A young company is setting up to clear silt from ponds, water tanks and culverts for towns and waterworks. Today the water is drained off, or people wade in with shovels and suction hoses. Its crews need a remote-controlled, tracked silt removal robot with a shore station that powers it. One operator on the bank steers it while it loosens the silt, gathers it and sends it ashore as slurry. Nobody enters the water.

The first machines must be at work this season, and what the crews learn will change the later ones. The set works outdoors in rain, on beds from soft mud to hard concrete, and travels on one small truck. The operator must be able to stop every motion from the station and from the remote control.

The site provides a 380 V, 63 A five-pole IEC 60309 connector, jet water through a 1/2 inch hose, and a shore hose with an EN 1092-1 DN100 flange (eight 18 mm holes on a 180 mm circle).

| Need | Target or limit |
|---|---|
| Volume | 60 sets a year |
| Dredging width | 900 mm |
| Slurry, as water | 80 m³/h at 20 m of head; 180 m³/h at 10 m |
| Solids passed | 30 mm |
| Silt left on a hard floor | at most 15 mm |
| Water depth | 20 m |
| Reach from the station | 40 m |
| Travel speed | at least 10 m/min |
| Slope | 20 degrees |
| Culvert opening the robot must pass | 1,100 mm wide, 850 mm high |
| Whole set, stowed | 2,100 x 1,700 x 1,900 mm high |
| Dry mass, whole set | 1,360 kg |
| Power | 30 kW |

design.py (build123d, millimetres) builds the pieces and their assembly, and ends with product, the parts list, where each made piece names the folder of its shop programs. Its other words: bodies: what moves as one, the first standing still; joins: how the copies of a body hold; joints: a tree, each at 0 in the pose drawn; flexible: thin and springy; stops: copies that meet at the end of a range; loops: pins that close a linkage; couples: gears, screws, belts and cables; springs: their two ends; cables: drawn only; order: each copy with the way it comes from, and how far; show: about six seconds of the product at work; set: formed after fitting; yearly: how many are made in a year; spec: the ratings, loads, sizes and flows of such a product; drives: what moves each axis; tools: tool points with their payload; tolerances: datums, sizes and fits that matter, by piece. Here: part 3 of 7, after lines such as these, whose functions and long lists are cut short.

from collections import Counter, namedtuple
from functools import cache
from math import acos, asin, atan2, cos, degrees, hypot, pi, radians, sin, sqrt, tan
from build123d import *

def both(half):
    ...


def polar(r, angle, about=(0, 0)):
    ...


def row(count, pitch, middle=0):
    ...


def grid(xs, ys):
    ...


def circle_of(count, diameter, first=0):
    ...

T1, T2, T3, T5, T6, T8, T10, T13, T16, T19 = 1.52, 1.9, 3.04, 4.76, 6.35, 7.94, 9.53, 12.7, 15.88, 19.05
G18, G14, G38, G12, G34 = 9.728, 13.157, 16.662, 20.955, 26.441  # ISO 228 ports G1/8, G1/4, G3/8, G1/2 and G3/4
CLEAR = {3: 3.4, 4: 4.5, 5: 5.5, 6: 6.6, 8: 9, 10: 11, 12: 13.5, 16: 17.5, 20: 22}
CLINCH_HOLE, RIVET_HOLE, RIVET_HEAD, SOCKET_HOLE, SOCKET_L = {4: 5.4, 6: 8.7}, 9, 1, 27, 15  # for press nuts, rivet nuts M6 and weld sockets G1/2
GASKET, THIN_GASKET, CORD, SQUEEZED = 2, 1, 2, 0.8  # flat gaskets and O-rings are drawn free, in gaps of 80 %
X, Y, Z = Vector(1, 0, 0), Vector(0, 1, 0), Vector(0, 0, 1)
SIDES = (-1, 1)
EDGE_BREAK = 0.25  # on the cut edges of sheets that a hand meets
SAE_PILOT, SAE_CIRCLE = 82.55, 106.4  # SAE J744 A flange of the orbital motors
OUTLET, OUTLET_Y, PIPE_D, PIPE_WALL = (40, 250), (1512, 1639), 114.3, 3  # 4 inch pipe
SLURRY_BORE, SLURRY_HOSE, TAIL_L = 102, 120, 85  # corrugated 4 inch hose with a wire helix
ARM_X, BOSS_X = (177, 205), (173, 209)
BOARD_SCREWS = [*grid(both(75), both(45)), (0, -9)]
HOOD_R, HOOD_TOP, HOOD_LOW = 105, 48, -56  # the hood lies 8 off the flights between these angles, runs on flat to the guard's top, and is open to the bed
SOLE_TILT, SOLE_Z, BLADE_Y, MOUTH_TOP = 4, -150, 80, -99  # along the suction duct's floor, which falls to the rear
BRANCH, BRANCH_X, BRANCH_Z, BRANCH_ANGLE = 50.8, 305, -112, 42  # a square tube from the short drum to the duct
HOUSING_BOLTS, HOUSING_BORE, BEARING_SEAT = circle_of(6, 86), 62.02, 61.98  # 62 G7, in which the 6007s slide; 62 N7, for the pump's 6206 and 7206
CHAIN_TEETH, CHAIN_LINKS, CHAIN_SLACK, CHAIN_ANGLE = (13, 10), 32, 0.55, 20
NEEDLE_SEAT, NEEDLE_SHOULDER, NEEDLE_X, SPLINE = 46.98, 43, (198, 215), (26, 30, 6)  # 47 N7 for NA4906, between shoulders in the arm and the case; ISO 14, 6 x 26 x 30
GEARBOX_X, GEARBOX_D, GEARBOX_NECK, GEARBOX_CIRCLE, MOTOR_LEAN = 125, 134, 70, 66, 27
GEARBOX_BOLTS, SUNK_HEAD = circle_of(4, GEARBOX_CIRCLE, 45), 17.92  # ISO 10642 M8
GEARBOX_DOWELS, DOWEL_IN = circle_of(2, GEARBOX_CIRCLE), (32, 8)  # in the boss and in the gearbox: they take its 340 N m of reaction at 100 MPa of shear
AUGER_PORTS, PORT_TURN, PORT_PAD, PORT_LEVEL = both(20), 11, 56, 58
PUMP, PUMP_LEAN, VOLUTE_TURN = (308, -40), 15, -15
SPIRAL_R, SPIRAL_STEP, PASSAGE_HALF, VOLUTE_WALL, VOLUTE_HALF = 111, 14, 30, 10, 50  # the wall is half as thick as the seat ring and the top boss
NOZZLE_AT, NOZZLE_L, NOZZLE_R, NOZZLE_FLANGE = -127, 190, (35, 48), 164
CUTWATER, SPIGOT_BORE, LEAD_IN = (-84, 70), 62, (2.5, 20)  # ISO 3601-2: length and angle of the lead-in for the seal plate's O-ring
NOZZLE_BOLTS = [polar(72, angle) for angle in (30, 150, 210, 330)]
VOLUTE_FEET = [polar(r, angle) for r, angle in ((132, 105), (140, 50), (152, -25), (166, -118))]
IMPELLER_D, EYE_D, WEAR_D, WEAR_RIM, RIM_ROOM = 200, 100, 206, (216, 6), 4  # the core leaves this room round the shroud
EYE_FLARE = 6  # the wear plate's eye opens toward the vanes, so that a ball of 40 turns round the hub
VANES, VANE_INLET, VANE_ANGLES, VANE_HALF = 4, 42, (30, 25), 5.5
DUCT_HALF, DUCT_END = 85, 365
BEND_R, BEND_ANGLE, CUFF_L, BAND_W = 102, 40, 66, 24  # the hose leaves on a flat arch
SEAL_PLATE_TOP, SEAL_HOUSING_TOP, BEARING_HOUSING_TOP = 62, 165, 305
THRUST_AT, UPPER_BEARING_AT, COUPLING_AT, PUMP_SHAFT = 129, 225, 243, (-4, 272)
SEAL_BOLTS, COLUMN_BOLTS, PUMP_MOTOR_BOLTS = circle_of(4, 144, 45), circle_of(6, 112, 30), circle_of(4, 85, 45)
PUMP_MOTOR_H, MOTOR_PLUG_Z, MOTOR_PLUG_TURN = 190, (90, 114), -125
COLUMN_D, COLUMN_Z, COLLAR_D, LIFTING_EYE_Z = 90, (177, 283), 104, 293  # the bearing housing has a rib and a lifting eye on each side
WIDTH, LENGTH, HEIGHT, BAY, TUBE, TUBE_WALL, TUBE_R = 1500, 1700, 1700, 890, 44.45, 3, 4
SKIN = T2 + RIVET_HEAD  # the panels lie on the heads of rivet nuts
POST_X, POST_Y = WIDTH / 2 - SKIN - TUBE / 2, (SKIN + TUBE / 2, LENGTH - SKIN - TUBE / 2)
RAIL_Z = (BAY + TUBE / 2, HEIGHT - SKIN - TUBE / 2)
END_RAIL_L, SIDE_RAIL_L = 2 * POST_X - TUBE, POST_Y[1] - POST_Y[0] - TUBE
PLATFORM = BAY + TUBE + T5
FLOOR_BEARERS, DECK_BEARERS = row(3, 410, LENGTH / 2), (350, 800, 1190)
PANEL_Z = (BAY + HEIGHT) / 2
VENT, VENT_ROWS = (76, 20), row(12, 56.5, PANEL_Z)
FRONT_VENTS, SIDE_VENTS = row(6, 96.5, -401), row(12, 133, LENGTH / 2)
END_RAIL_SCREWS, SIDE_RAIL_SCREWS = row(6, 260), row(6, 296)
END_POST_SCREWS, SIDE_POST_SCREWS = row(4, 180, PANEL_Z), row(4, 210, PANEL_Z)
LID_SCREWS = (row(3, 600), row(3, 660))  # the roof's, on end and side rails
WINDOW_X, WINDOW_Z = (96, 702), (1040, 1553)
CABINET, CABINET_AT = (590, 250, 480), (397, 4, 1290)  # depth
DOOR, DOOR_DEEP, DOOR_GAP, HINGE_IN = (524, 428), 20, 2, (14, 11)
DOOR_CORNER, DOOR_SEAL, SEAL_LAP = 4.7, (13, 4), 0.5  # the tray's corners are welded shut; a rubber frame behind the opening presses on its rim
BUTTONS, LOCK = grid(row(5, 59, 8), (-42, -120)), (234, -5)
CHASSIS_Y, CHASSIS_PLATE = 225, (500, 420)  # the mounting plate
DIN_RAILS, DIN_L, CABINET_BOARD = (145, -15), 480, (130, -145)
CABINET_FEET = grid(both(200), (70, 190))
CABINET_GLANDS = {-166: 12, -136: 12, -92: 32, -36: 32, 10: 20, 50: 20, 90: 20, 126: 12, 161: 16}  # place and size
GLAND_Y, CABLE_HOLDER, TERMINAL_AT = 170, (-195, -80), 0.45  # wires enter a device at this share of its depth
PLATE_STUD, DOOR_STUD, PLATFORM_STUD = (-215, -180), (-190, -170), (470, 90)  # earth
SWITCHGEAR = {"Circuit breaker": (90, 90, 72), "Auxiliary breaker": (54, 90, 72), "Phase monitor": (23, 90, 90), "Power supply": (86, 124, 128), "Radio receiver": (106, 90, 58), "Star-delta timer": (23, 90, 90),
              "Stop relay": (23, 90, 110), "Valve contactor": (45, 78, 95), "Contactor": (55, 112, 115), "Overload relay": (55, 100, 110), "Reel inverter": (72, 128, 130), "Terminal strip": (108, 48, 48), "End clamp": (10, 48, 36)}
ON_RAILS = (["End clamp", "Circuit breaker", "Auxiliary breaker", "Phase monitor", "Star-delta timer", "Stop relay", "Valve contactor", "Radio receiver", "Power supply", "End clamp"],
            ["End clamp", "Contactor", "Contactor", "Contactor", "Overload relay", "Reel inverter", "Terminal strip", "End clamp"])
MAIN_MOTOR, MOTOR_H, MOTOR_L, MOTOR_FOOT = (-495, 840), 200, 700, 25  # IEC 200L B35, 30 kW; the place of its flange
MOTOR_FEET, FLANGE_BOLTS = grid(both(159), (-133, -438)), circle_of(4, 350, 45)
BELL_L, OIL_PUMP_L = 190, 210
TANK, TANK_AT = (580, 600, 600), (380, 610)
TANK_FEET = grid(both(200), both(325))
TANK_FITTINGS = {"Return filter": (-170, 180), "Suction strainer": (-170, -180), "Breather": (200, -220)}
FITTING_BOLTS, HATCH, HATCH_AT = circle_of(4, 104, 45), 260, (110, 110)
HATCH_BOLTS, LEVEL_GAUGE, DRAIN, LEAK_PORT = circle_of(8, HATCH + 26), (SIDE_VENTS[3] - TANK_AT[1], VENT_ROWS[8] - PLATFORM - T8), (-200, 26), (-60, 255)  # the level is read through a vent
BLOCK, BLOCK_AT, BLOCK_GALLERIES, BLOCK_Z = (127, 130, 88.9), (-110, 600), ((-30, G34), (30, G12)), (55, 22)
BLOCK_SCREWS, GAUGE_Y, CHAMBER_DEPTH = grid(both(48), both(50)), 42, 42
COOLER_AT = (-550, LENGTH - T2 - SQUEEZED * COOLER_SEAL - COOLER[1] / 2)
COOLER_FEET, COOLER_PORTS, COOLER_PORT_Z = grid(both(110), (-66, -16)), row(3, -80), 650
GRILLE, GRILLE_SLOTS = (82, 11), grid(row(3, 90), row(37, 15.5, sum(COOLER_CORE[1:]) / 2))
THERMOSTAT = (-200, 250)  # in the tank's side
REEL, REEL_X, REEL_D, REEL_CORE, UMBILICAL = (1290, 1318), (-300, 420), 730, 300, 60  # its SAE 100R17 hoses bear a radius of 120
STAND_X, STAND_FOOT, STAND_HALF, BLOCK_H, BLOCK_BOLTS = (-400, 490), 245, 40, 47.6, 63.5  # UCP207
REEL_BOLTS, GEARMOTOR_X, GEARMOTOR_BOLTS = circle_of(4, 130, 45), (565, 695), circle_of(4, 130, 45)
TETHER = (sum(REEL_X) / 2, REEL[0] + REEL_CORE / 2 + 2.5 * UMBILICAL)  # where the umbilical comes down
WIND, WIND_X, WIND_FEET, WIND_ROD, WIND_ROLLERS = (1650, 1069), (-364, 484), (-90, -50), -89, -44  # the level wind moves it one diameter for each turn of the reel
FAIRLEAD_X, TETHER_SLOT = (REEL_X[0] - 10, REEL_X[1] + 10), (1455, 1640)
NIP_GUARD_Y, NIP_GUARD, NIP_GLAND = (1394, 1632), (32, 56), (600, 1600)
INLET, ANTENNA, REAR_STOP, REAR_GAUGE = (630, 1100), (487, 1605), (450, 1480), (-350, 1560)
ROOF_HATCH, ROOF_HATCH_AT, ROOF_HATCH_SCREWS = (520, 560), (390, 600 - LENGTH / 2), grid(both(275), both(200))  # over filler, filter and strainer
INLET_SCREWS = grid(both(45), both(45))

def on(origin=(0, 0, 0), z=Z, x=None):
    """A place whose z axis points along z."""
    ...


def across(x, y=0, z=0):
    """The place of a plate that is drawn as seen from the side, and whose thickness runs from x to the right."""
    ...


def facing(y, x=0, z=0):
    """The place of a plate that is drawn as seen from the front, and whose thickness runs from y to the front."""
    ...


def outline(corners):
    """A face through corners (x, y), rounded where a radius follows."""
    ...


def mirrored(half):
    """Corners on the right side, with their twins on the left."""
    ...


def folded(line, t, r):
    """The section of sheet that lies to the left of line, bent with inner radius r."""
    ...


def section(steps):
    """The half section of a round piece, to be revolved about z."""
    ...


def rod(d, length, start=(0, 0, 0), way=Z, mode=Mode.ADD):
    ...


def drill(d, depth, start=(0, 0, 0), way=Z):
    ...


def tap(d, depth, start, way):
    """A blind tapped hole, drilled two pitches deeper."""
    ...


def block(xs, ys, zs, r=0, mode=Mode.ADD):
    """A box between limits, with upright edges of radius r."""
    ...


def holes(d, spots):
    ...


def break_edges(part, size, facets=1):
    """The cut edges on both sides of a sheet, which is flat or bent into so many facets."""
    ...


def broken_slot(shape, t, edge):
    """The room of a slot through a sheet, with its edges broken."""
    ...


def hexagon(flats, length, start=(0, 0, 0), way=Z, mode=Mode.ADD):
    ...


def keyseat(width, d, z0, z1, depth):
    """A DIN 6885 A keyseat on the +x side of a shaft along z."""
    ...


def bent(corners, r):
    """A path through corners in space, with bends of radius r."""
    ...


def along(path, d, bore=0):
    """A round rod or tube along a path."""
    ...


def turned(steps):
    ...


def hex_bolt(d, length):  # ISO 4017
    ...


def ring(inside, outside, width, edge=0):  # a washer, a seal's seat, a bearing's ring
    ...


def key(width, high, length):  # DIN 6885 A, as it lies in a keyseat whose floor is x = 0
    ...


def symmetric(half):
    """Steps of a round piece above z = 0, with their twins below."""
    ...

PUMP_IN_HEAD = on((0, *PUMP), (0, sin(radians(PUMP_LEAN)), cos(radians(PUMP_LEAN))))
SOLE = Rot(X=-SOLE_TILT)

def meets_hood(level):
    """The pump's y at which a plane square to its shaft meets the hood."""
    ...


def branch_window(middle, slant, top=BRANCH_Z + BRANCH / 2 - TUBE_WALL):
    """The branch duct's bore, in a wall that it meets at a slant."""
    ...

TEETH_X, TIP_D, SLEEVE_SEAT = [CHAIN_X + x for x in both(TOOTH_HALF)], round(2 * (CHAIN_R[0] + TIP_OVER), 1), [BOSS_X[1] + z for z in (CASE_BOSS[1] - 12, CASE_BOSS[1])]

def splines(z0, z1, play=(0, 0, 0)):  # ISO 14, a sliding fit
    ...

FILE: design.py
@cache
def make_case_bearing_outer_ring():
    return turned([(65, 0), (72, 0, 0.6), (72, 12, 0.6), (65, 12), (65, 9.05), (67.1, 9.05), (67.1, 2.95), (65, 2.95)])


def oval_flange(z0, z1, bolt):
    """SAE A, two bolts, along x."""
    with BuildSketch(Plane.XY.offset(z0)) as face:
        add(outline([(SAE_CIRCLE / 2 + 18, 0, 13), (0, 58, 45), (-SAE_CIRCLE / 2 - 18, 0, 13), (0, -58, 45)]))
        holes(bolt, [(x, 0) for x in both(SAE_CIRCLE / 2)])
    return extrude(face.sketch, amount=z1 - z0, mode=Mode.PRIVATE)


GEARBOX_HALF = BOSS_X[0] - GEARBOX_X


@cache
def make_gearbox():
    """The input stands along z, the output along y; its gears are plain cones."""
    with BuildPart() as part:
        rod(GEARBOX_D, 2 * GEARBOX_HALF, (0, -GEARBOX_HALF, 0), Y)
        block(both(GEARBOX_D / 2), both(GEARBOX_HALF), (0, GEARBOX_NECK))
        rod(96, 16, (0, -GEARBOX_HALF, 0), -Y)
        rod(NEEDLE_SHOULDER - 0.1, 6, (0, GEARBOX_HALF, 0), Y)
        drill(112, 78, (0, -40, 0), Y)
        drill(35.06, 120, (0, -58, 0), Y)
        drill(36.06, GEARBOX_NECK)
        drill(46.1, 4.1, (0, 0, 57.45))
        for x in both(SAE_CIRCLE / 2):
            drill(10, 16, (x, 0, GEARBOX_NECK), -Z)
        drill(SAE_PILOT + 0.05, 6.5, (0, 0, GEARBOX_NECK), -Z)
        for spot in gearbox_holes(GEARBOX_BOLTS):
            drill(8, 15, spot, -Y)
        for spot in gearbox_holes(GEARBOX_DOWELS):
            drill(8.03, DOWEL_IN[1] + 0.5, spot, -Y)
    return part.part


def gearbox_holes(spots):
    """Spots on the drive boss, as they lie on the gearbox's face."""
    turn = CHAIN_ANGLE - (90 - MOTOR_LEAN)
    return [(v, GEARBOX_HALF, u) for u, v in [polar(y, turn + 90, polar(x, turn)) for x, y in spots]]


@cache
def make_gearbox_input():
    with BuildPart() as part:
        revolve(section([(0, 25.5), (50, 25.5), (74, 37.5), (36, 39.5), (36, 57.5), (46, 57.5), (46, 61.5), (36, 61.5), (36, GEARBOX_NECK - 7), (25, GEARBOX_NECK - 7), (25, 30), (0, 30)]), Axis.Z)
        block((0, 15.5), both(4), (30, GEARBOX_NECK), mode=Mode.SUBTRACT)
    return part.part


@cache
def make_gearbox_output():
    shoulder, neck, clip = [x - GEARBOX_X for x in (*NEEDLE_X, TEETH_X[1])]
    with BuildPart() as part:
        revolve(section([(0, -57.9), (35, -57.9), (35, -39.5), (74, -37.5), (50, -25.5), (35, -25.5), (35, shoulder), (30.01, shoulder), (30.01, neck), (0, neck)]), Axis.Z)
        add(splines(neck, clip + 5, (0.04, 0.3, 0.04)))
        add(Pos(0, 0, clip) * ring(28.6, 31, 1.6), mode=Mode.SUBTRACT)
    return part.part


def port_pad():
    """The auger motor's ports face forward: z out of the pad, x up the motor."""
    return Rot(Z=PORT_TURN) * on((PORT_PAD, 0, PORT_LEVEL), X, Z)


@cache
def make_auger_motor():
    with BuildPart() as part:
        add(oval_flange(0, 14, CLEAR[10]))
        revolve(section([(0, -6), (SAE_PILOT, -6), (SAE_PILOT, 0), (80, 0), (80, 37), (100, 42), (100, 80), (96, 81), (100, 82), (100, 104), (96, 105), (100, 106), (100, 119, 3), (0, 119)]), Axis.Z)
        add(port_pad() * Solid.make_box(36, 72, 26, Plane((-18, -36, -26))))
        for x, y in circle_of(7, 76):
            hexagon(13, 5, (x, y, 119))
        for place in over(port_pad(), [(0, y) for y in AUGER_PORTS]):
            drill(G12, 14, place.position, -Plane(place).z_dir)
        drill(30.06, 56, (0, 0, -6))
    return part.part


@cache
def make_auger_motor_shaft():
    with BuildPart() as part:
        revolve(section([(0, -39), (24.97, -39, 1), (24.97, -6.5), (30, -6.5), (30, 49.9), (0, 49.9)]), Axis.Z)
        add(Pos(8.4, 0, -37) * key(8, 7, 28))
    return part.part


# ======== Slurry pump


def in_seat(spots, sense=1):
    return [tuple((Rot(Z=sense * VOLUTE_TURN) * Pos(*spot)).position)[:2] for spot in spots]


@cache
def make_pump_seat():
    front, half = max(meets_hood(-VOLUTE_HALF - t) for t in (0, T8)), BOSS_X[1] - 1.5
    with BuildPart() as part:
        with BuildSketch():
            add(outline([(-half, front), (half, front), (half, 132, 8), (40, 156, 20), (-35, 156, 8), (-35, 112, 20), (-80, 84, 20), (-168, 84, 15), (-168, 132, 8), (-half, 132, 8)]))
            holes(EYE_D, [(0, 0)])
            holes(CLEAR[10], in_seat(VOLUTE_FEET))
        extrude(amount=T8)
    return part.part


def duct_roof(y):
    """The pump seat's underside, so far along the duct."""
    seat = Plane(SOLE.inverse() * PUMP_IN_HEAD * Pos(0, 0, -VOLUTE_HALF - T8))
    return seat.origin.Z - (y - seat.origin.Y) * tan(radians(PUMP_LEAN - SOLE_TILT))


@cache
def make_suction_duct():
    with BuildPart() as part:
        extrude(facing(DUCT_END) * folded([(-DUCT_HALF, 0), (-DUCT_HALF, SOLE_Z), (DUCT_HALF, SOLE_Z), (DUCT_HALF, 0)], T5, 5), amount=DUCT_END - BLADE_Y)
        with BuildSketch(Plane.YZ):  # its walls end on the hood and under the pump seat
            Circle(HOOD_R)
            add(outline([*[(y, duct_roof(y)) for y in (0, 400)], (400, 10), (0, 10)]))
        extrude(amount=DUCT_HALF, both=True, mode=Mode.SUBTRACT)
        extrude(across(0) * branch_window(BLADE_Y + BRANCH_L * sin(radians(BRANCH_ANGLE)), 90 - BRANCH_ANGLE), amount=DUCT_HALF, mode=Mode.SUBTRACT)
    return part.part


BRANCH_L = (BRANCH_X - DUCT_HALF) / cos(radians(BRANCH_ANGLE))
BRANCH_MITRES = (90 - BRANCH_ANGLE, -BRANCH_ANGLE)


@cache
def make_branch_duct():
    """Along x, from the blade to the suction duct's wall."""
    start, end = [BRANCH * tan(radians(mitre)) for mitre in BRANCH_MITRES]
    with BuildPart() as part:
        with BuildSketch(Plane.YZ.offset(-BRANCH)):
            RectangleRounded(BRANCH, BRANCH, TUBE_R)
            RectangleRounded(BRANCH - 2 * TUBE_WALL, BRANCH - 2 * TUBE_WALL, TUBE_R - TUBE_WALL, mode=Mode.SUBTRACT)
        extrude(amount=BRANCH_L + 2 * BRANCH)
        extrude(outline([(-start, -BRANCH), (BRANCH_L - end, -BRANCH), (BRANCH_L + end, BRANCH), (start, BRANCH)]), amount=BRANCH, both=True, mode=Mode.INTERSECT)
    return part.part


@cache
def make_duct_end():
    with BuildPart() as part:
        extrude(outline(mirrored([(DUCT_HALF - 2, SOLE_Z + 2, 3 + T5), (DUCT_HALF - 2, duct_roof(DUCT_END + T5))])), amount=T5)
    return part.part


def spiral(wall):
    """The passage grown by wall: four quarter turns, each wider by a step, and the diverging nozzle."""
    half, a = PASSAGE_HALF + wall, SPIRAL_STEP / 2
    with BuildPart() as part:
        block(both(a), both(a), both(half))
        for k, centre in enumerate(((a, a), (a, -a), (-a, -a), (-a, a))):
            r, turn = SPIRAL_R + k * SPIRAL_STEP + wall, 90 - 90 * k
            face = Plane.XZ * outline([(0, -half), (r - 1.2, -half, 20 + wall), (r, 0), (r - 1.2, half, 20 + wall), (0, half)])
            add(Pos(*centre) * Rot(Z=turn) * Solid.revolve(face, 90, Axis.Z))
        r0, r1 = [r + wall for r in NOZZLE_R]
        nose = Plane.XZ * outline([(0, -r0 - 2), (r0 - 1, -r0 - 2, r0 - 6), (r1, NOZZLE_L), (0, NOZZLE_L)])
        add(on((NOZZLE_AT, 0, 0), Y) * Solid.revolve(nose, 360, Axis.Z))
    return part.part


def drafted(r, z0, z1, at=(0, 0)):
    """A boss that is widest at z0 and leans in by 2 degrees toward z1."""
    return Pos(*at) * Solid.revolve(section([(0, z0), (2 * r, z0), (2 * (r - abs(z1 - z0) * tan(radians(2))), z1), (0, z1)]), 360, Axis.Z)


def volute_outside(stock=0):
    deep = VOLUTE_HALF + stock
    with BuildPart() as part:
        add(spiral(VOLUTE_WALL))
        add([drafted(123, 0, -deep), drafted(123, 0, 12), drafted(85, 20, deep)])
        for spot in VOLUTE_FEET:
            add([drafted(16, 0, -deep, spot), drafted(16, 0, 10, spot)])
        flange = [(0, NOZZLE_L - 26), (100, NOZZLE_L - 26), (NOZZLE_FLANGE, NOZZLE_L - 14), (NOZZLE_FLANGE, NOZZLE_L + stock), (0, NOZZLE_L + stock * 2)]
        add(on((NOZZLE_AT, 0, 0), Y) * Solid.revolve(section(flange), 360, Axis.Z))
    return part.part


def volute_inside():
    with BuildPart() as part:
        add(spiral(0))
        rim, top = IMPELLER_D / 2 + RIM_ROOM, SHROUD[1] + RIM_ROOM
        revolve(Plane.XZ * outline([(0, 0), (rim + 1, 0), (rim, top, 6), (0, top)]), Axis.Z)
        rod(16, 40, (*CUTWATER, -20))  # blunts the cutwater
    return part.part


@cache
def make_volute():
    with BuildPart() as part:
        add(volute_outside())
        add(volute_inside(), mode=Mode.SUBTRACT)
        drill(WEAR_D, VOLUTE_HALF - 12, (0, 0, -VOLUTE_HALF))
        drill(*WEAR_RIM, (0, 0, -VOLUTE_HALF))
        length, angle = LEAD_IN
        bore = [(SPIGOT_BORE, 0), (SPIGOT_BORE, VOLUTE_HALF - length), (SPIGOT_BORE + 2 * length * tan(radians(angle)), VOLUTE_HALF)]
        revolve(section([(0, 0), *bore, (0, VOLUTE_HALF)]), Axis.Z, mode=Mode.SUBTRACT)
        for x, y in VOLUTE_FEET:
            tap(10, 20, (x, y, -VOLUTE_HALF), Z)
        for x, y in in_seat(SEAL_BOLTS, -1):
            tap(8, 12, (x, y, VOLUTE_HALF), -Z)
        for x, z in NOZZLE_BOLTS:
            tap(8, 11, (NOZZLE_AT + x, NOZZLE_L, z), -Y)
    return part.part


WEAR_PLATE = [(EYE_D, 0), (WEAR_RIM[0] - 1, 0), (WEAR_RIM[0] - 1, WEAR_RIM[1]), (WEAR_D - 0.2, WEAR_RIM[1]), (WEAR_D - 0.2, T19, 1), (EYE_D, T19, EYE_FLARE)]


@cache
def make_wear_plate():
    return turned(WEAR_PLATE)


VANE_TIPS, SHROUD, IMPELLER_HUB = -VOLUTE_HALF + T19 + 0.7, (15, 24), (-5, 28)


def vane(z, less):
    """A vane's section as cast at z, where the draft has taken so much off it all round."""
    r1, r2, (b1, b2) = VANE_INLET, IMPELLER_D / 2, [cos(radians(angle)) for angle in VANE_ANGLES]
    bow = (r2**2 - r1**2) / 2 / (r2 * b2 - r1 * b1)
    off, half, rim = sqrt(bow**2 + r1**2 - 2 * bow * r1 * b1), VANE_HALF - less, r2 + 4.5 - less
    meets = lambda arc, r: -degrees(acos((r**2 - off**2 - arc**2) / (2 * off * arc)))
    flank = lambda arc, first, last: [Vector(*polar(arc, angle, (off, 0)), z) for angle in (first, (first + last) / 2, last)]
    nose, tail = meets(bow, r1) + degrees(less / bow), meets(bow, r2) - degrees(less / bow)
    outer, inner = flank(bow + half, nose, meets(bow + half, rim)), flank(bow - half, tail, nose)
    tip = Vector(*polar(sqrt(rim**2 - (off * sin(radians(tail))) ** 2) - off * cos(radians(tail)), tail, (off, 0)), z)
    return Wire([Edge.make_three_point_arc(*outer), Edge.make_line(outer[2], tip), Edge.make_line(tip, inner[0]), Edge.make_three_point_arc(*inner), Edge.make_line(inner[2], outer[0])])


def impeller_casting(stock=0):
    """Shroud, hub and vanes, before the rim is cut."""
    with BuildPart() as part:
        add([drafted(IMPELLER_D / 2 + 8, *SHROUD), drafted(24, SHROUD[0], IMPELLER_HUB[0] - stock), drafted(24, SHROUD[0], IMPELLER_HUB[1] + stock)])
        blade = Solid.make_loft([vane(SHROUD[0], 0), vane(VANE_TIPS - stock, tan(radians(1.5)) * (SHROUD[0] - VANE_TIPS + stock))], True)
        add([Rot(Z=360 * k / VANES) * blade for k in range(VANES)])
        under = max(part.faces().filter_by(Plane.XY).filter_by_position(Axis.Z, SHROUD[0], SHROUD[0]), key=lambda face: face.area)
        fillet([edge for wire in under.inner_wires() for edge in wire.edges() if edge.length > 20], 2.5)
    return part.part


@cache
def make_impeller():
    with BuildPart() as part:
        add(impeller_casting())
        rod(IMPELLER_D, 2 * VOLUTE_HALF, -Z * VOLUTE_HALF, mode=Mode.INTERSECT)
        drill(25, 60, (0, 0, -20))
        block((0, 15.8), both(4), IMPELLER_HUB, mode=Mode.SUBTRACT)  # DIN 6885 keyway 8
    return part.part


PUMP_SHAFT_STEPS = [(0, PUMP_SHAFT[0]), (24.97, PUMP_SHAFT[0], 1), (24.97, IMPELLER_HUB[1]), (29.98, IMPELLER_HUB[1], 1), (29.98, THRUST_AT - 1), (30.01, THRUST_AT), (30.01, THRUST_AT + 32), (36, THRUST_AT + 32, 0.3),
                    (36, UPPER_BEARING_AT, 0.3), (30.01, UPPER_BEARING_AT), (30.01, COUPLING_AT, 1), (24.97, COUPLING_AT), (24.97, PUMP_SHAFT[1], 1), (0, PUMP_SHAFT[1])]
PUMP_KEYS, PUMP_KEY_L = (PUMP_SHAFT[0] + 5, COUPLING_AT + 3), 22


@cache
def make_pump_shaft():
    with BuildPart() as part:
        revolve(section(PUMP_SHAFT_STEPS), Axis.Z)
        tap(8, 16, Z * PUMP_SHAFT[0], Z)
        for z in PUMP_KEYS:
            add(keyseat(8, 25, z, z + PUMP_KEY_L, 4), mode=Mode.SUBTRACT)
    return part.part


SEAL_PLATE = [(34, 37), (61.94, 37, 1), (61.94, VOLUTE_HALF), (160, VOLUTE_HALF, 0.5), (160, SEAL_PLATE_TOP, 0.5), (69.94, SEAL_PLATE_TOP), (69.94, 71, 1), (45, 71, 0.5), (45, 63), (34, 63)]
O_GROOVES, O_GROOVE_W = [(58.8, 42), (66.8, 65)], 3  # floor diameter and lower flank, for a 2 mm cord


@cache
def make_seal_plate():
    with BuildPart() as part:
        revolve(section(SEAL_PLATE), Axis.Z)
        for d, z in O_GROOVES:
            revolve(section([(d, z), (d + 8, z), (d + 8, z + O_GROOVE_W), (d, z + O_GROOVE_W)]), Axis.Z, mode=Mode.SUBTRACT)
        for x, y in SEAL_BOLTS:
            drill(CLEAR[8], 20, (x, y, VOLUTE_HALF))
    return part.part


def ring_seat(bore, z):
    """A step in a bore's mouth, for the O-ring round the spigot that enters it."""
    return [(bore + 5.6, z), (bore + 5.6, z - SQUEEZED * CORD), (bore, z - SQUEEZED * CORD)]


SEAL_HOUSING = [(70, SEAL_PLATE_TOP, 1), (160, SEAL_PLATE_TOP, 0.5), (160, 72, 1), (92, 72), (92, 151), (124, 151, 1), (124, SEAL_HOUSING_TOP, 0.5), *ring_seat(72, SEAL_HOUSING_TOP), (72, THRUST_AT + 31.5),
                (BEARING_SEAT, THRUST_AT + 31.5, 0.5), (BEARING_SEAT, THRUST_AT), (54, THRUST_AT), (54, THRUST_AT - 2), (34, THRUST_AT - 2), (34, 123), (45, 123), (45, 115, 0.5), (70, 115)]
FILL_PLUG_AT = 100


@cache
def make_seal_housing():
    with BuildPart() as part:
        revolve(section(SEAL_HOUSING), Axis.Z)
        for x, y in SEAL_BOLTS:
            drill(CLEAR[8], 10, (x, y, SEAL_PLATE_TOP))
        for x, y in COLUMN_BOLTS:
            drill(6, 14, (x, y, SEAL_HOUSING_TOP), -Z)
        drill(G14, 20, (0, 50, FILL_PLUG_AT), -Y)
    return part.part


BEARING_HOUSING = [(BEARING_SEAT, 161, 0.8), (71.96, 161, 0.8), (71.96, SEAL_HOUSING_TOP), (124, SEAL_HOUSING_TOP, 0.5), (124, COLUMN_Z[0], 2), *[(COLUMN_D, z) for z in COLUMN_Z],
                   (COLLAR_D, COLUMN_Z[1], 2), (COLLAR_D, BEARING_HOUSING_TOP, 1), *ring_seat(63, BEARING_HOUSING_TOP), (63, 299), (54, 299), (54, UPPER_BEARING_AT + 16.3), (BEARING_SEAT, UPPER_BEARING_AT + 16.3)]

@cache
def make_bearing_housing():
    with BuildPart() as part:
        revolve(section(BEARING_HOUSING), Axis.Z)
        for x, y in COLUMN_BOLTS:
            drill(CLEAR[6], 12, (x, y, SEAL_HOUSING_TOP))
        for x, y in PUMP_MOTOR_BOLTS:
            tap(8, 16, (x, y, BEARING_HOUSING_TOP), -Z)
        for side in SIDES:
            tap(8, 14, (side * COLLAR_D / 2, 0, LIFTING_EYE_Z), -X * side)
    return part.part


@cache
def make_housing_rib():
    root, edge, (low, high) = COLUMN_D / 2, COLLAR_D / 2, COLUMN_Z
    with BuildPart() as part:
        extrude(outline([(root, low), (edge + 8, low), (edge, low + 24, 30), (edge, high - 0.5), (root, high - 0.5)]), amount=T6 / 2, both=True)
    return part.part


@cache
def make_lifting_eye():
    """It swivels on its stud. Its link hangs toward x, and is drawn in one with it."""
    with BuildPart() as part:
        rod(8, 12, way=-Z)
        rod(16, 5)
        add(on((0, 0, 14), Y) * Solid.make_torus(9, 3))
        add(along(Pos(0, 0, 14) * outline(symmetric([(3.8, 11, 10), (54, 11, 10)])).outer_wire(), 6))
    return part.part


COUPLING = [(25, 0, 0.5), (46, 0, 1), (46, 55, 1), (25, 55, 0.5)]


@cache
def make_pump_coupling():
    with BuildPart() as part:
        revolve(section(COUPLING), Axis.Z)
        block((0, 15.8), both(4), (0, 55), mode=Mode.SUBTRACT)
    return part.part


def pump_ports():
    """Pressure and return face the rear; the drain stands between and below them."""
    return [on((x, 36, PUMP_MOTOR_H - 30), Y) for x in both(22)] + [on((0, 38, 70), Y)]


def motor_plugs():
    """The bleed port and the second drain."""
    return [on((*polar(38, MOTOR_PLUG_TURN), z), polar(1, MOTOR_PLUG_TURN), Z) for z in MOTOR_PLUG_Z]


@cache
def make_motor_plug():  # DIN 910
    with BuildPart() as part:
        rod(G18, 8, (0, 0, -8))
        rod(14, 3, (0, 0, 0))
        hexagon(10, 6, (0, 0, 3))
    return part.part


@cache
def make_pump_motor():
    with BuildPart() as part:
        revolve(section([(0, -5), (62.96, -5), (62.96, 0), (104, 0), (104, 12, 2), (70, 12), (70, 88), (74, 89), (74, 95), (70, 96), (70, PUMP_MOTOR_H, 4), (0, PUMP_MOTOR_H)]), Axis.Z)
        block(both(46), (-14, 22), (PUMP_MOTOR_H - 62, PUMP_MOTOR_H - 4), 12)
        extrude(facing(14) * outline(mirrored([(30, PUMP_MOTOR_H - 92), (44, PUMP_MOTOR_H - 62)])), amount=20)  # ribs blend the port block into the barrel
        for place in motor_plugs():
            rod(18, 8, place.position, -Plane(place).z_dir)
            drill(G18, 10, place.position, -Plane(place).z_dir)
        for place, thread in zip(pump_ports(), (G34, G34, G12)):
            rod(thread + 7, 24, place.position, -Y)
            drill(thread, 14, place.position, -Y)
        for x, y in PUMP_MOTOR_BOLTS:
            drill(CLEAR[8], 12, (x, y, 0))
        drill(30.06, 55, (0, 0, -5))
    return part.part


@cache
def make_pump_motor_shaft():
    with BuildPart() as part:
        revolve(section([(0, -32), (24.97, -32, 1), (24.97, -6.9), (30, -6.9), (30, 49.9), (0, 49.9)]), Axis.Z)
        add(Pos(8.4, 0, -30.5) * key(8, 7, 22))
    return part.part


@cache
def make_seal_head():
    with BuildPart() as part:
        revolve(section([(29.92, 0), (40, 0), (40, 4), (46, 4), (46, 9), (43, 9), (43, 18), (46, 18), (46, 22), (29.92, 22)]), Axis.Z)
    return part.part


def nozzle_ring(thick):
    with BuildPart() as part:
        with BuildSketch():
            Circle(NOZZLE_FLANGE / 2)
            holes(2 * NOZZLE_R[1], [(0, 0)])
            holes(CLEAR[8], NOZZLE_BOLTS)
        extrude(amount=thick)
    return part.part


@cache
def make_stub_flange():
    return nozzle_ring(T10)


@cache
def make_stub_gasket():
    return nozzle_ring(GASKET)


@cache
def make_hose_clamp():
    with BuildPart() as part:
        add(ring(SLURRY_HOSE - 0.6, SLURRY_HOSE + 2, BAND_W))
        rod(14, 50, (SLURRY_HOSE / 2 + 7, -25, BAND_W / 2), Y)
    return part.part


@cache
def make_discharge_bend():  # EN 10253 type 2D
    with BuildPart() as part:
        with BuildSketch():
            Circle(PIPE_D / 2)
            holes(PIPE_D - 2 * PIPE_WALL, [(0, 0)])
        revolve(axis=Axis((0, BEND_R, 0), -X), revolution_arc=BEND_ANGLE)
    return part.part


# ======== Station


def box_tube(length, extra=0):
    """Along x."""
    with BuildSketch(Plane.YZ, mode=Mode.PRIVATE) as wall:
        RectangleRounded(TUBE, TUBE, TUBE_R)
        RectangleRounded(TUBE - 2 * TUBE_WALL, TUBE - 2 * TUBE_WALL, TUBE_R - TUBE_WALL, mode=Mode.SUBTRACT)
    extrude(wall.sketch, amount=length / 2 + extra, both=True)


def base_rail(length):
    """Mitred; its outer side is -y."""
    with BuildPart() as part:
        box_tube(length, TUBE)
        extrude(outline(mirrored([(length / 2 + TUBE, -TUBE), (length / 2 - TUBE, TUBE)])), amount=TUBE, both=True, mode=Mode.INTERSECT)
    return part.part


@cache
def make_base_end_rail():
    return base_rail(2 * POST_X)


@cache
def make_base_side_rail():
    return base_rail(POST_Y[1] - POST_Y[0])


@cache
def make_bearer():
    with BuildPart() as part:
        box_tube(END_RAIL_L)
    return part.part


def rail(length, panel_screws, lid_screws):
    with BuildPart() as part:
        box_tube(length)
        for x in panel_screws:
            drill(RIVET_HOLE, TUBE_WALL, (x, -TUBE / 2, 0), Y)
        for x in lid_screws:
            drill(RIVET_HOLE, TUBE_WALL, (x, 0, TUBE / 2), -Z)
    return part.part


@cache
def make_end_rail():
    return rail(END_RAIL_L, END_RAIL_SCREWS, LID_SCREWS[0])


@cache
def make_side_rail():
    return rail(SIDE_RAIL_L, SIDE_RAIL_SCREWS, LID_SCREWS[1])


POST_L = HEIGHT - SKIN - TUBE


def post(side):
    """Along x, with the end panel on -y and the side panel on z for the left post, on -z for the right one."""
    with BuildPart() as part:
        box_tube(POST_L)
        for z in END_POST_SCREWS:
            drill(RIVET_HOLE, TUBE_WALL, (z - TUBE - POST_L / 2, -TUBE / 2, 0), Y)
        for z in SIDE_POST_SCREWS:
            drill(RIVET_HOLE, TUBE_WALL, (z - TUBE - POST_L / 2, 0, -side * TUBE / 2), Z * side)
    return part.part


@cache
def make_left_post():
    return post(-1)


@cache
def make_right_post():
    return post(1)


def between_posts(inset):
    """A plate's sketch about the station's middle, notched for the posts."""
    x, y, notch = WIDTH / 2 - SKIN, LENGTH / 2 - SKIN, TUBE + 6
    add(outline(mirrored([(x - notch, inset - y), (x - notch, notch - y, 3), (x - inset, notch - y), (x - inset, y - notch), (x - notch, y - notch, 3), (x - notch, y - inset)])))


def lid_screws():
    return grid(LID_SCREWS[0], both(LENGTH / 2 - POST_Y[0])) + grid(both(POST_X), LID_SCREWS[1])


@cache
def make_floor_plate(edge=EDGE_BREAK):
    with BuildPart() as part:
        with BuildSketch():
            between_posts(8)
        extrude(amount=T3)
        break_edges(part, edge)
    return part.part


def placed(spots, at):
    return [(x + at[0], y + at[1]) for x, y in spots]


STAND_BOLTS = [(x, REEL[0] + y) for x in STAND_X for y in both(STAND_FOOT - 22)]
BRACKET_BOLTS = [(GEARMOTOR_X[1] - 40, REEL[0] + y) for y in both(55)]
WIND_BOLTS = [(x, WIND[0] + y) for x in WIND_X for y in WIND_FEET]
HEAVY_BOLTS = placed(TANK_FEET, TANK_AT) + STAND_BOLTS + BRACKET_BOLTS + WIND_BOLTS
CABINET_LEG_SCREWS = [(CABINET_AT[0] + x * 1.25, CABINET_AT[1] + y) for x, y in CABINET_FEET]


@cache
def make_platform():
    with BuildPart() as part:
        with BuildSketch():
            between_posts(8)
            with Locations((0, -LENGTH / 2)):
                holes(CLEAR[12], HEAVY_BOLTS)
                holes(CLEAR[16], placed(MOTOR_FEET, MAIN_MOTOR))
                holes(CLEAR[8], placed(BLOCK_SCREWS, BLOCK_AT) + placed(COOLER_FEET, COOLER_AT))
                holes(CLINCH_HOLE[6], CABINET_LEG_SCREWS)
                holes(6, [PLATFORM_STUD])
                holes(12.5, [NIP_GLAND])
                with Locations((TETHER[0], sum(TETHER_SLOT) / 2)):
                    Rectangle(FAIRLEAD_X[1] - FAIRLEAD_X[0] + 2 * T6 + 0.4, TETHER_SLOT[1] - TETHER_SLOT[0], mode=Mode.SUBTRACT)
        extrude(amount=T5)
    return part.part


END_PANEL_SCREWS = grid(END_RAIL_SCREWS, RAIL_Z) + grid(both(POST_X), END_POST_SCREWS)
SIDE_PANEL_SCREWS = grid(SIDE_RAIL_SCREWS, RAIL_Z) + grid(both(LENGTH / 2 - POST_Y[0]), SIDE_POST_SCREWS)


def panel(width, screws):
    with Locations((0, PANEL_Z)):
        RectangleRounded(width - 2 * T2 - 4, HEIGHT - BAY, 2)
    holes(8, screws)


def vents(size, spots, edge):
    with BuildSketch(mode=Mode.PRIVATE) as vent:
        SlotOverall(*size)
    slot = broken_slot(vent.sketch, T2, edge)
    with Locations(*spots):
        add(slot, mode=Mode.SUBTRACT)


@cache
def make_front_panel(edge=EDGE_BREAK):
    with BuildPart() as part:
        with BuildSketch():
            panel(WIDTH, END_PANEL_SCREWS)
            add(outline([(x, z, 3) for x, z in zip((*WINDOW_X, *WINDOW_X[::-1]), (WINDOW_Z[0],) * 2 + (WINDOW_Z[1],) * 2)]), mode=Mode.SUBTRACT)
        extrude(amount=T2)
        break_edges(part, edge)
        vents(VENT, grid(FRONT_VENTS, VENT_ROWS), edge)
    return part.part


@cache
def make_rear_panel(edge=EDGE_BREAK):
    with BuildPart() as part:
        with BuildSketch():
            panel(WIDTH, END_PANEL_SCREWS)
            with Locations((-INLET[0], INLET[1])):
                holes(80, [(0, 0)])
                holes(CLINCH_HOLE[4], INLET_SCREWS)
            holes(12.5, [(-x, z) for x, z in (ANTENNA, REAR_GAUGE)])
            holes(22.3, [(-REAR_STOP[0], REAR_STOP[1])])
        extrude(amount=T2)
        break_edges(part, edge)
        vents(GRILLE, placed(GRILLE_SLOTS, (-COOLER_AT[0], PLATFORM)), edge)  # no vent within reach of the reel
    return part.part


@cache
def make_side_panel(edge=EDGE_BREAK):
    with BuildPart() as part:
        with BuildSketch():
            panel(LENGTH, SIDE_PANEL_SCREWS)
        extrude(amount=T2)
        break_edges(part, edge)
        vents(VENT, grid([y - LENGTH / 2 for y in SIDE_VENTS], VENT_ROWS), edge)
    return part.part


@cache
def make_roof(edge=EDGE_BREAK):
    with BuildPart() as part:
        with BuildSketch():
            RectangleRounded(WIDTH - 2 * T2 - 2, LENGTH - 2 * T2 - 2, 6)
            holes(8, lid_screws())
            with Locations(ROOF_HATCH_AT):
                RectangleRounded(*ROOF_HATCH, 20, mode=Mode.SUBTRACT)
                holes(CLINCH_HOLE[6], ROOF_HATCH_SCREWS)
        extrude(amount=T2)
        break_edges(part, edge)
    return part.part


@cache
def make_roof_hatch(edge=EDGE_BREAK):
    with BuildPart() as part:
        with BuildSketch():
            RectangleRounded(ROOF_HATCH[0] + 56, ROOF_HATCH[1] + 56, 20)
            holes(8, ROOF_HATCH_SCREWS)
        extrude(amount=T2)
        break_edges(part, edge)
    return part.part


@cache
def make_mains_inlet():  # IEC 60309
    with BuildPart() as part:
        block(both(55), both(55), (0, 6), 8)
        rod(78, 70, (0, 0, -60))
        drill(68, 55, (0, 0, 10), -Z)
        for x, y in circle_of(5, 36):
            rod(8, 40, (x, y, -45))
        for x, y in INLET_SCREWS:
            drill(CLEAR[4], 6, (x, y, 0))
    return part.part


@cache
def make_antenna():
    with BuildPart() as part:
        rod(12, 11, way=-Z)
        hexagon(17, 5)
        add(along(bent([(0, 0, 0), (0, 0, 28), (0, 90, 28)], 14), 10))
    return part.part


# ======== Cabinet

HINGE = (HINGE_IN[0] - DOOR[0] / 2, HINGE_IN[1])
HINGE_BOSS_H = CABINET[2] / 2 - T1 - DOOR[1] / 2 - 0.5


@cache
def make_cabinet_shell():
    half, deep = CABINET[0] / 2, CABINET[1]
    with BuildPart() as part:
        extrude(folded([(half, T1), (half, deep), (-half, deep), (-half, T1)], T1, 1.6), amount=CABINET[2] / 2 - T1, both=True)
    return part.part


def cabinet_end():
    add(outline(mirrored([(CABINET[0] / 2, T1), (CABINET[0] / 2, CABINET[1], 1.6 + T1)])))
    holes(CLEAR[5], [HINGE])


def mains_gland():
    """Over the breaker's upper terminals."""
    return din_places("Circuit breaker")[0][0], CHASSIS_Y - TERMINAL_AT * SWITCHGEAR["Circuit breaker"][2]


def top_glands():
    """For the antenna's lead, over the receiver's socket, and for the rear stop button's."""
    return [(ANTENNA[0] - CABINET_AT[0], CHASSIS_Y - TERMINAL_AT * SWITCHGEAR["Radio receiver"][2]), (REAR_STOP[0] - CABINET_AT[0], GLAND_Y)]


@cache
def make_cabinet_top():
    with BuildPart() as part:
        with BuildSketch():
            cabinet_end()
            holes(12.5, top_glands())
            holes(40.5, [mains_gland()])
        extrude(amount=T1)
    return part.part


@cache
def make_cabinet_bottom():
    with BuildPart() as part:
        with BuildSketch():
            cabinet_end()
            holes(CLEAR[6], CABINET_FEET)
            for x, size in CABINET_GLANDS.items():
                holes(size + 0.5, [(x, GLAND_Y)])
        extrude(amount=T1)
    return part.part


@cache
def make_cabinet_front(edge=EDGE_BREAK):
    with BuildPart() as part:
        with BuildSketch():
            Rectangle(CABINET[0], CABINET[2])
            Rectangle(DOOR[0] + 2 * DOOR_GAP, DOOR[1] + 2 * DOOR_GAP, mode=Mode.SUBTRACT)
        extrude(amount=T1)
        break_edges(part, edge)
    return part.part


@cache
def make_door():
    """A shallow tray, its face at y = 0."""
    w, h, corner = DOOR[0] / 2, DOOR[1] / 2, DOOR_CORNER
    with BuildPart() as part:
        extrude(folded([(-w, DOOR_DEEP), (-w, 0), (w, 0), (w, DOOR_DEEP)], T1, 1.6), amount=h - corner, both=True)
        extrude(across(0) * folded([(DOOR_DEEP, h), (0, h), (0, -h), (DOOR_DEEP, -h)], T1, 1.6), amount=w - corner, both=True)
        drill(5.3, 2 * h, (*HINGE, -h))
        for x, z in [*BUTTONS, LOCK]:
            drill(22.3, T1, (x, 0, z), Y)
    return part.part


@cache
def make_door_corner():
    with BuildPart() as part:
        block(both(DOOR_CORNER / 2), both(DOOR_CORNER / 2), (0, DOOR_DEEP))
    return part.part


@cache
def make_door_seal():
    wide, thick = DOOR_SEAL
    with BuildPart() as part:
        with BuildSketch():
            RectangleRounded(DOOR[0] + 2 * wide, DOOR[1] + 2 * wide, 6)
            Rectangle(DOOR[0] - 2 * SEAL_LAP, DOOR[1] - 2 * SEAL_LAP, mode=Mode.SUBTRACT)
        extrude(amount=thick)
    return part.part


HINGE_BOSS = [(0, 0), (10, 0, 0.3), (10, HINGE_BOSS_H, 0.3), (0, HINGE_BOSS_H)]


@cache
def make_hinge_boss():
    with BuildPart() as part:
        revolve(section(HINGE_BOSS), Axis.Z)
        drill(5, HINGE_BOSS_H)
    return part.part


@cache
def make_door_stop():
    """The door shuts against its lip, and the lock's cam turns behind it."""
    edge, lip = DOOR[0] / 2 + DOOR_SEAL[0] + 4, DOOR_DEEP + 0.1
    with BuildPart() as part:
        extrude(folded([(DOOR[0] / 2 - 8, lip), (edge, lip), (edge, T1)], T1, 1.6), amount=40, both=True)
    return part.part


LOCK_L = DOOR_DEEP + 2.3
CAM_AT = -LOCK_L - 0.1


@cache
def make_lock_housing():
    with BuildPart() as part:
        block(both(13), (-30, 55), (0, 3), 11)
        rod(22, LOCK_L, way=-Z)
        drill(14.1, LOCK_L + 3, (0, 0, -LOCK_L))
    return part.part


@cache
def make_lock_barrel():
    with BuildPart() as part:
        rod(14, 4 - CAM_AT, (0, 0, CAM_AT))
        rod(18, 2, (0, 0, 3.1))
        block(both(4), both(4), (CAM_AT - 2.9, CAM_AT))
        drill(5, 12, (0, 0, CAM_AT - 2.9))
        block(both(1), both(4), (0, 6), mode=Mode.SUBTRACT)
    return part.part


@cache
def make_lock_cam():
    with BuildPart() as part:
        block((-10, 34), both(9), (CAM_AT - 3, CAM_AT), 4)
        block(both(4.03), both(4.03), (CAM_AT - 3, CAM_AT), mode=Mode.SUBTRACT)
    return part.part


@cache
def make_button_holder():
    with BuildPart() as part:
        block(both(15), (-15, 31), (0, 2), 2)
        rod(29, 11)
        rod(22, 16, way=-Z)
        drill(18, 6, (0, 0, 5))
    return part.part


@cache
def make_button_cap():
    with BuildPart() as part:
        revolve(section([(0, 5), (18, 5), (18, 11), (24, 11), (24, 15, 1.5), (0, 15)]), Axis.Z)
    return part.part


@cache
def make_selector_knob():
    with BuildPart() as part:
        add(make_button_cap())
        block((-12, 18), both(4), (15, 28), 3)
    return part.part


@cache
def make_stop_mushroom():
    with BuildPart() as part:
        revolve(section([(0, 5), (18, 5), (18, 16), (40, 16), (40, 28, 5), (0, 28)]), Axis.Z)
    return part.part


@cache
def make_contact_block():
    with BuildPart() as part:
        block(both(15), both(20), (0, 45), 2)
        drill(22, 16)
    return part.part


def din_screws():
    return grid(both(DIN_L / 2 - 8), DIN_RAILS)


@cache
def make_mounting_plate():
    half = CHASSIS_PLATE[0] / 2
    with BuildPart() as part:
        extrude(folded([(-half, CABINET[1] - T1), (-half, CHASSIS_Y), (half, CHASSIS_Y), (half, CABINET[1] - T1)], T2, 2), amount=CHASSIS_PLATE[1] / 2, both=True)
        for d, spots in ((CLINCH_HOLE[4], din_screws()), (4.2, placed(BOARD_SCREWS, CABINET_BOARD))):
            for x, z in spots:
                drill(d, T2, (x, CHASSIS_Y, z), Y)
    return part.part


@cache
def make_din_rail():  # EN 60715, 35 x 7.5
    with BuildPart() as part:
        extrude(across(-DIN_L / 2) * outline(mirrored([(13.5, 0), (13.5, 6.5), (17.5, 6.5), (17.5, 7.5), (12.5, 7.5), (12.5, 1)])), amount=DIN_L)
        for x in both(DIN_L / 2 - 8):
            drill(CLEAR[4], 1, (x, 0, 0))
    return part.part


def din_places(name):
    """(x, z) of a device's copies: they stand side by side between two end clamps."""
    spots = []
    for names, z in zip(ON_RAILS, DIN_RAILS):
        widths = [SWITCHGEAR[other][0] for other in names]
        spots += [(sum(widths[:k]) + (widths[k] - sum(widths)) / 2, z) for k, other in enumerate(names) if other == name]
    return spots


@cache
def din_device(name):
    """On the rail's face at z = 7.5, with claws behind its lips."""
    wide, high, deep = SWITCHGEAR[name]
    with BuildPart() as part:
        extrude(across(-wide / 2) * outline(mirrored([(16.9, 4.5), (high / 2, 4.5), (high / 2, deep * 0.7), (high / 4, deep * 0.7), (high / 4, deep)])), amount=wide)
        block(both(wide), both(17.5), (6.5, 7.5), mode=Mode.SUBTRACT)
        block(both(wide), both(16.9), (0, 7.5), mode=Mode.SUBTRACT)
        for x, y in grid(row(max(wide // 18, 1), 17), both(high * 0.375)):
            drill(6, 5, (x, y, deep * 0.7), -Z)
    return part.part


@cache
def make_earth_lug():
    with BuildPart() as part:
        rod(12, 1)
        block(both(3), (0, 13), (0, 1))
        rod(9, 10, (0, 12, 4.5), Y)
        drill(6.4, 1)
    return part.part


@cache
def make_weld_stud():  # ISO 13918 PT
    return turned([(0, 0), (7.5, 0), (7.5, 0.8), (6, 0.8), (6, 10, 0.6), (0, 10)])


@cache
def make_cable_holder():
    with BuildPart() as part:
        block(both(15), both(15), (0, 3), 3)
        rod(24, 10, (-5, 0, 14), X)
        drill(20, 10, (-5, 0, 14), X)
    return part.part


@cache
def make_remote():
    with BuildPart() as part:
        block(both(100), both(45), (0, 50), 14)
        for x in both(60):
            revolve(Pos(x, 0) * section([(0, 50), (30, 50), (10, 62), (10, 80), (16, 84), (16, 90, 3), (0, 90)]), Axis((x, 0, 0), Z))
        for x in row(4, 20):
            rod(6, 12, (x, -28, 50))
    return part.part


@cache
def make_remote_stop():
    with BuildPart() as part:
        revolve(section([(0, 0), (18, 0), (18, 14), (38, 14), (38, 24, 4), (0, 24)]), Axis.Z)
    return part.part


LEG_H = CABINET_AT[2] - CABINET[2] / 2 - PLATFORM


@cache
def make_cabinet_leg():
    """Its top flange points to -x, its foot to +x."""
    with BuildPart() as part:
        extrude(facing(90) * folded([(-45, LEG_H - T3), (0, LEG_H - T3), (0, 0), (45, 0)], T3, 3), amount=180)
        for y in both(60):
            drill(CLINCH_HOLE[6], T3, (-25, y, LEG_H), -Z)
            drill(CLEAR[6], T3, (25, y, 0))
    return part.part


# ======== Power pack; z runs along the motor's shaft from its flange, y is up


@cache
def make_main_motor():
    with BuildPart() as part:
        revolve(section([(0, 5), (300, 5), (300, 0), (400, 0), (400, -16), (270, -16), (270, -60), (355, -80), (355, -540), (390, -540), (390, -MOTOR_L, 40), (0, -MOTOR_L)]), Axis.Z)
        add([Rot(Z=angle) * Solid.make_box(22, 5, 420, Plane((172, -2.5, -520))) for angle in range(-30, 211, 15)])
        block(both(80), (165, 290), (-300, -130), 10)
        for side in SIDES:
            block(sorted((side * 105, side * 192)), (-MOTOR_H, MOTOR_FOOT - MOTOR_H), (-475, -96))
            block(sorted((side * 105, side * 123)), (-MOTOR_H, -120), (-475, -96))
        for x, z in MOTOR_FEET:
            drill(18.5, MOTOR_FOOT, (x, -MOTOR_H, z), Y)
        for x, y in FLANGE_BOLTS:
            drill(18.5, 16, (x, y, 0), -Z)
        drill(60.1, 600, (0, 0, 5), -Z)
        drill(210.8, 240, (0, 0, -190), -Z)
    return part.part


@cache
def make_motor_pad():
    """It bridges two bearers, and lifts the motor's flange off the platform."""
    with BuildPart() as part:
        with BuildSketch():
            add(outline(mirrored([(35, DECK_BEARERS[0] - 20 - MAIN_MOTOR[1], 6), (35, DECK_BEARERS[1] + 20 - MAIN_MOTOR[1], 6)])))
            holes(CLEAR[16], [(0, y) for _, y in MOTOR_FEET[:2]])
        extrude(amount=T10)
    return part.part


@cache
def make_main_motor_rotor():
    with BuildPart() as part:
        revolve(section([(0, -594.9), (60, -594.9), (60, -429), (210, -429), (210, -191), (60, -191), (60, 0), (55, 0), (55, 110, 2), (0, 110)]), Axis.Z)
        add(Pos(21.5, 0, 10) * key(15.96, 10, 90))
    return part.part


@cache
def make_jaw_coupling():
    with BuildPart() as part:
        revolve(section([(54.98, 50), (98, 50), (98, 90), (120, 90), (120, 150), (70, 150), (70, 178), (25, 178), (25, 135), (0, 135), (0, 112), (54.98, 112)]), Axis.Z)
        block((0, 31.8), both(8), (50, 112), mode=Mode.SUBTRACT)
        block((0, 15.8), both(4), (135, 178), mode=Mode.SUBTRACT)
    return part.part


@cache
def make_bell_housing():
    with BuildPart() as part:
        revolve(section([(300.1, 0), (400, 0), (400, 18), (318, 18), (180, BELL_L), (SAE_PILOT + 0.05, BELL_L), (SAE_PILOT + 0.05, BELL_L - 18), (172, BELL_L - 18), (300.1, 18)]), Axis.Z)
        for x, y in FLANGE_BOLTS:
            drill(16, 18, (x, y, 0))
        for x in both(SAE_CIRCLE / 2):
            drill(10, 18, (x, 0, BELL_L), -Z)
    return part.part


OIL_PUMP_PORTS = [(on((0, 93, 70), Y), 31), (on((0, 93, 165), Y), 23), (on((-42, -86, 73), (-1, 0, -1)), 44)]  # mouth and diameter: two pressure ports, and the suction elbow


@cache
def make_oil_pump():
    with BuildPart() as part:
        add(oval_flange(0, 14, CLEAR[10]))
        rod(SAE_PILOT, 6, way=-Z)
        block(both(42), both(62), (14, 122), 30)
        block(both(38), both(58), (122, OIL_PUMP_L), 28)
        rod(52, 62, (0, -50, 115), -Y)
        for place, d in OIL_PUMP_PORTS:
            rod(d, 60 if d > 40 else 40, place.position, -Plane(place).z_dir)
        drill(25.06, 106, (0, 0, -6))
        drill(56.1, 50.1, (0, 0, 34.95))
    return part.part


@cache
def make_oil_pump_shaft():
    with BuildPart() as part:
        rod(25, 149.9, (0, 0, -50))
        rod(56, 50, (0, 0, 35))
        add(Pos(8.5, 0, -48) * key(7.96, 7, 32))
    return part.part


@cache
def make_tank_shell():
    half, high = TANK[0] / 2, TANK[2]
    with BuildPart() as part:
        extrude(facing(TANK[1] / 2) * folded([(-half, high), (-half, 0), (half, 0)], T3, 4), amount=TANK[1])
    return part.part


@cache
def make_tank_side():
    with BuildPart() as part:
        with BuildSketch():
            with Locations((0, (TANK[2] + T3) / 2)):
                Rectangle(TANK[1], TANK[2] - T3)
            holes(SOCKET_HOLE, [DRAIN, THERMOSTAT])
            holes(CLEAR[10], [(LEVEL_GAUGE[0], LEVEL_GAUGE[1] + z) for z in both(38)])
        extrude(amount=T3)
    return part.part


def tank_section(high):
    half = TANK[0] / 2 - T3
    add(outline([(-half, T3, 4), (half, T3), (half, high), (-half, high)]))


@cache
def make_tank_end():
    with BuildPart() as part:
        with BuildSketch():
            tank_section(TANK[2])
        extrude(amount=T3)
    return part.part


@cache
def make_tank_baffle():
    with BuildPart() as part:
        with BuildSketch():
            tank_section(400)
            with Locations((170, 70)):
                RectangleRounded(160, 90, 20, mode=Mode.SUBTRACT)
        extrude(amount=T3)
    return part.part


@cache
def make_tank_top():
    with BuildPart() as part:
        with BuildSketch():
            RectangleRounded(TANK[0] + 12, TANK[1] + 12, 6)
            with Locations(*TANK_FITTINGS.values()):
                holes(82, [(0, 0)])
                holes(6, FITTING_BOLTS)
            holes(SOCKET_HOLE, [LEAK_PORT])
            with Locations(HATCH_AT):
                holes(HATCH, [(0, 0)])
                holes(6, HATCH_BOLTS)
        extrude(amount=T6)
    return part.part


def hatch(thick, bore):
    with BuildPart() as part:
        with BuildSketch():
            Circle(HATCH / 2 + 26)
            holes(CLEAR[6], HATCH_BOLTS)
            if bore:
                holes(bore, [(0, 0)])
        extrude(amount=thick)
    return part.part


@cache
def make_tank_hatch():
    return hatch(T3, 0)


@cache
def make_hatch_gasket():
    return hatch(GASKET, HATCH)


@cache
def make_tank_foot():
    with BuildPart() as part:
        with BuildSketch():
            RectangleRounded(60, 2 * TANK_FEET[1][1] + 44, 8)
            holes(CLEAR[12], [(0, y) for _, y in TANK_FEET[:2]])
        extrude(amount=T8)
    return part.part


@cache
def tank_fitting(dip, high, port):
    """A tank-top fitting that dips into the oil."""
    with BuildPart() as part:
        rod(124, 6)
        revolve(section([(0, -dip), (80, -dip, 6), (80, 0), (84, 0), (84, high, 8), (0, high)]), Axis.Z)
        if port:
            rod(port, 80, (0, 0, high / 2 + 6), -X)
        for x, y in FITTING_BOLTS:
            drill(CLEAR[6], 6, (x, y, 0))
    return part.part


@cache
def make_level_gauge():
    with BuildPart() as part:
        block(both(18), both(55), (0, 8), 12)
        block(both(12), both(24), (8, 16), 6)
        for y in both(38):
            drill(10.2, 8, (0, y, 0))
    return part.part


@cache
def make_gauge_bolt():
    with BuildPart() as part:
        add(hex_bolt(10, 20))
        drill(4, 18, (0, 0, -20))
    return part.part


def block_ports():
    """(thread, mouth, way) of the relief block: two galleries through, the return, two cartridges, the gauge and a plug."""
    width, length, high = BLOCK
    ports = [(thread, (x, end * length / 2, BLOCK_Z[0]), -Y * end) for x, thread in BLOCK_GALLERIES for end in SIDES]
    ports += [(G34, (width / 2, 0, BLOCK_Z[1]), -X), *[(G34, (x, 0, high), -Z) for x, _ in BLOCK_GALLERIES]]
    return [*ports, (G12, (BLOCK_GALLERIES[0][0], GAUGE_Y, high), -Z), (G12, (-width / 2, 0, BLOCK_Z[1]), X)]


def block_ways():
    """(diameter, depth) of the oil way behind each port."""
    width, length, high = BLOCK
    return [(16, length / 2 + 2)] * 4 + [(16, width / 2 + 2), *[(12, high - BLOCK_Z[1])] * 2, (6, high - BLOCK_Z[0]), (16, width / 2 + 2)]
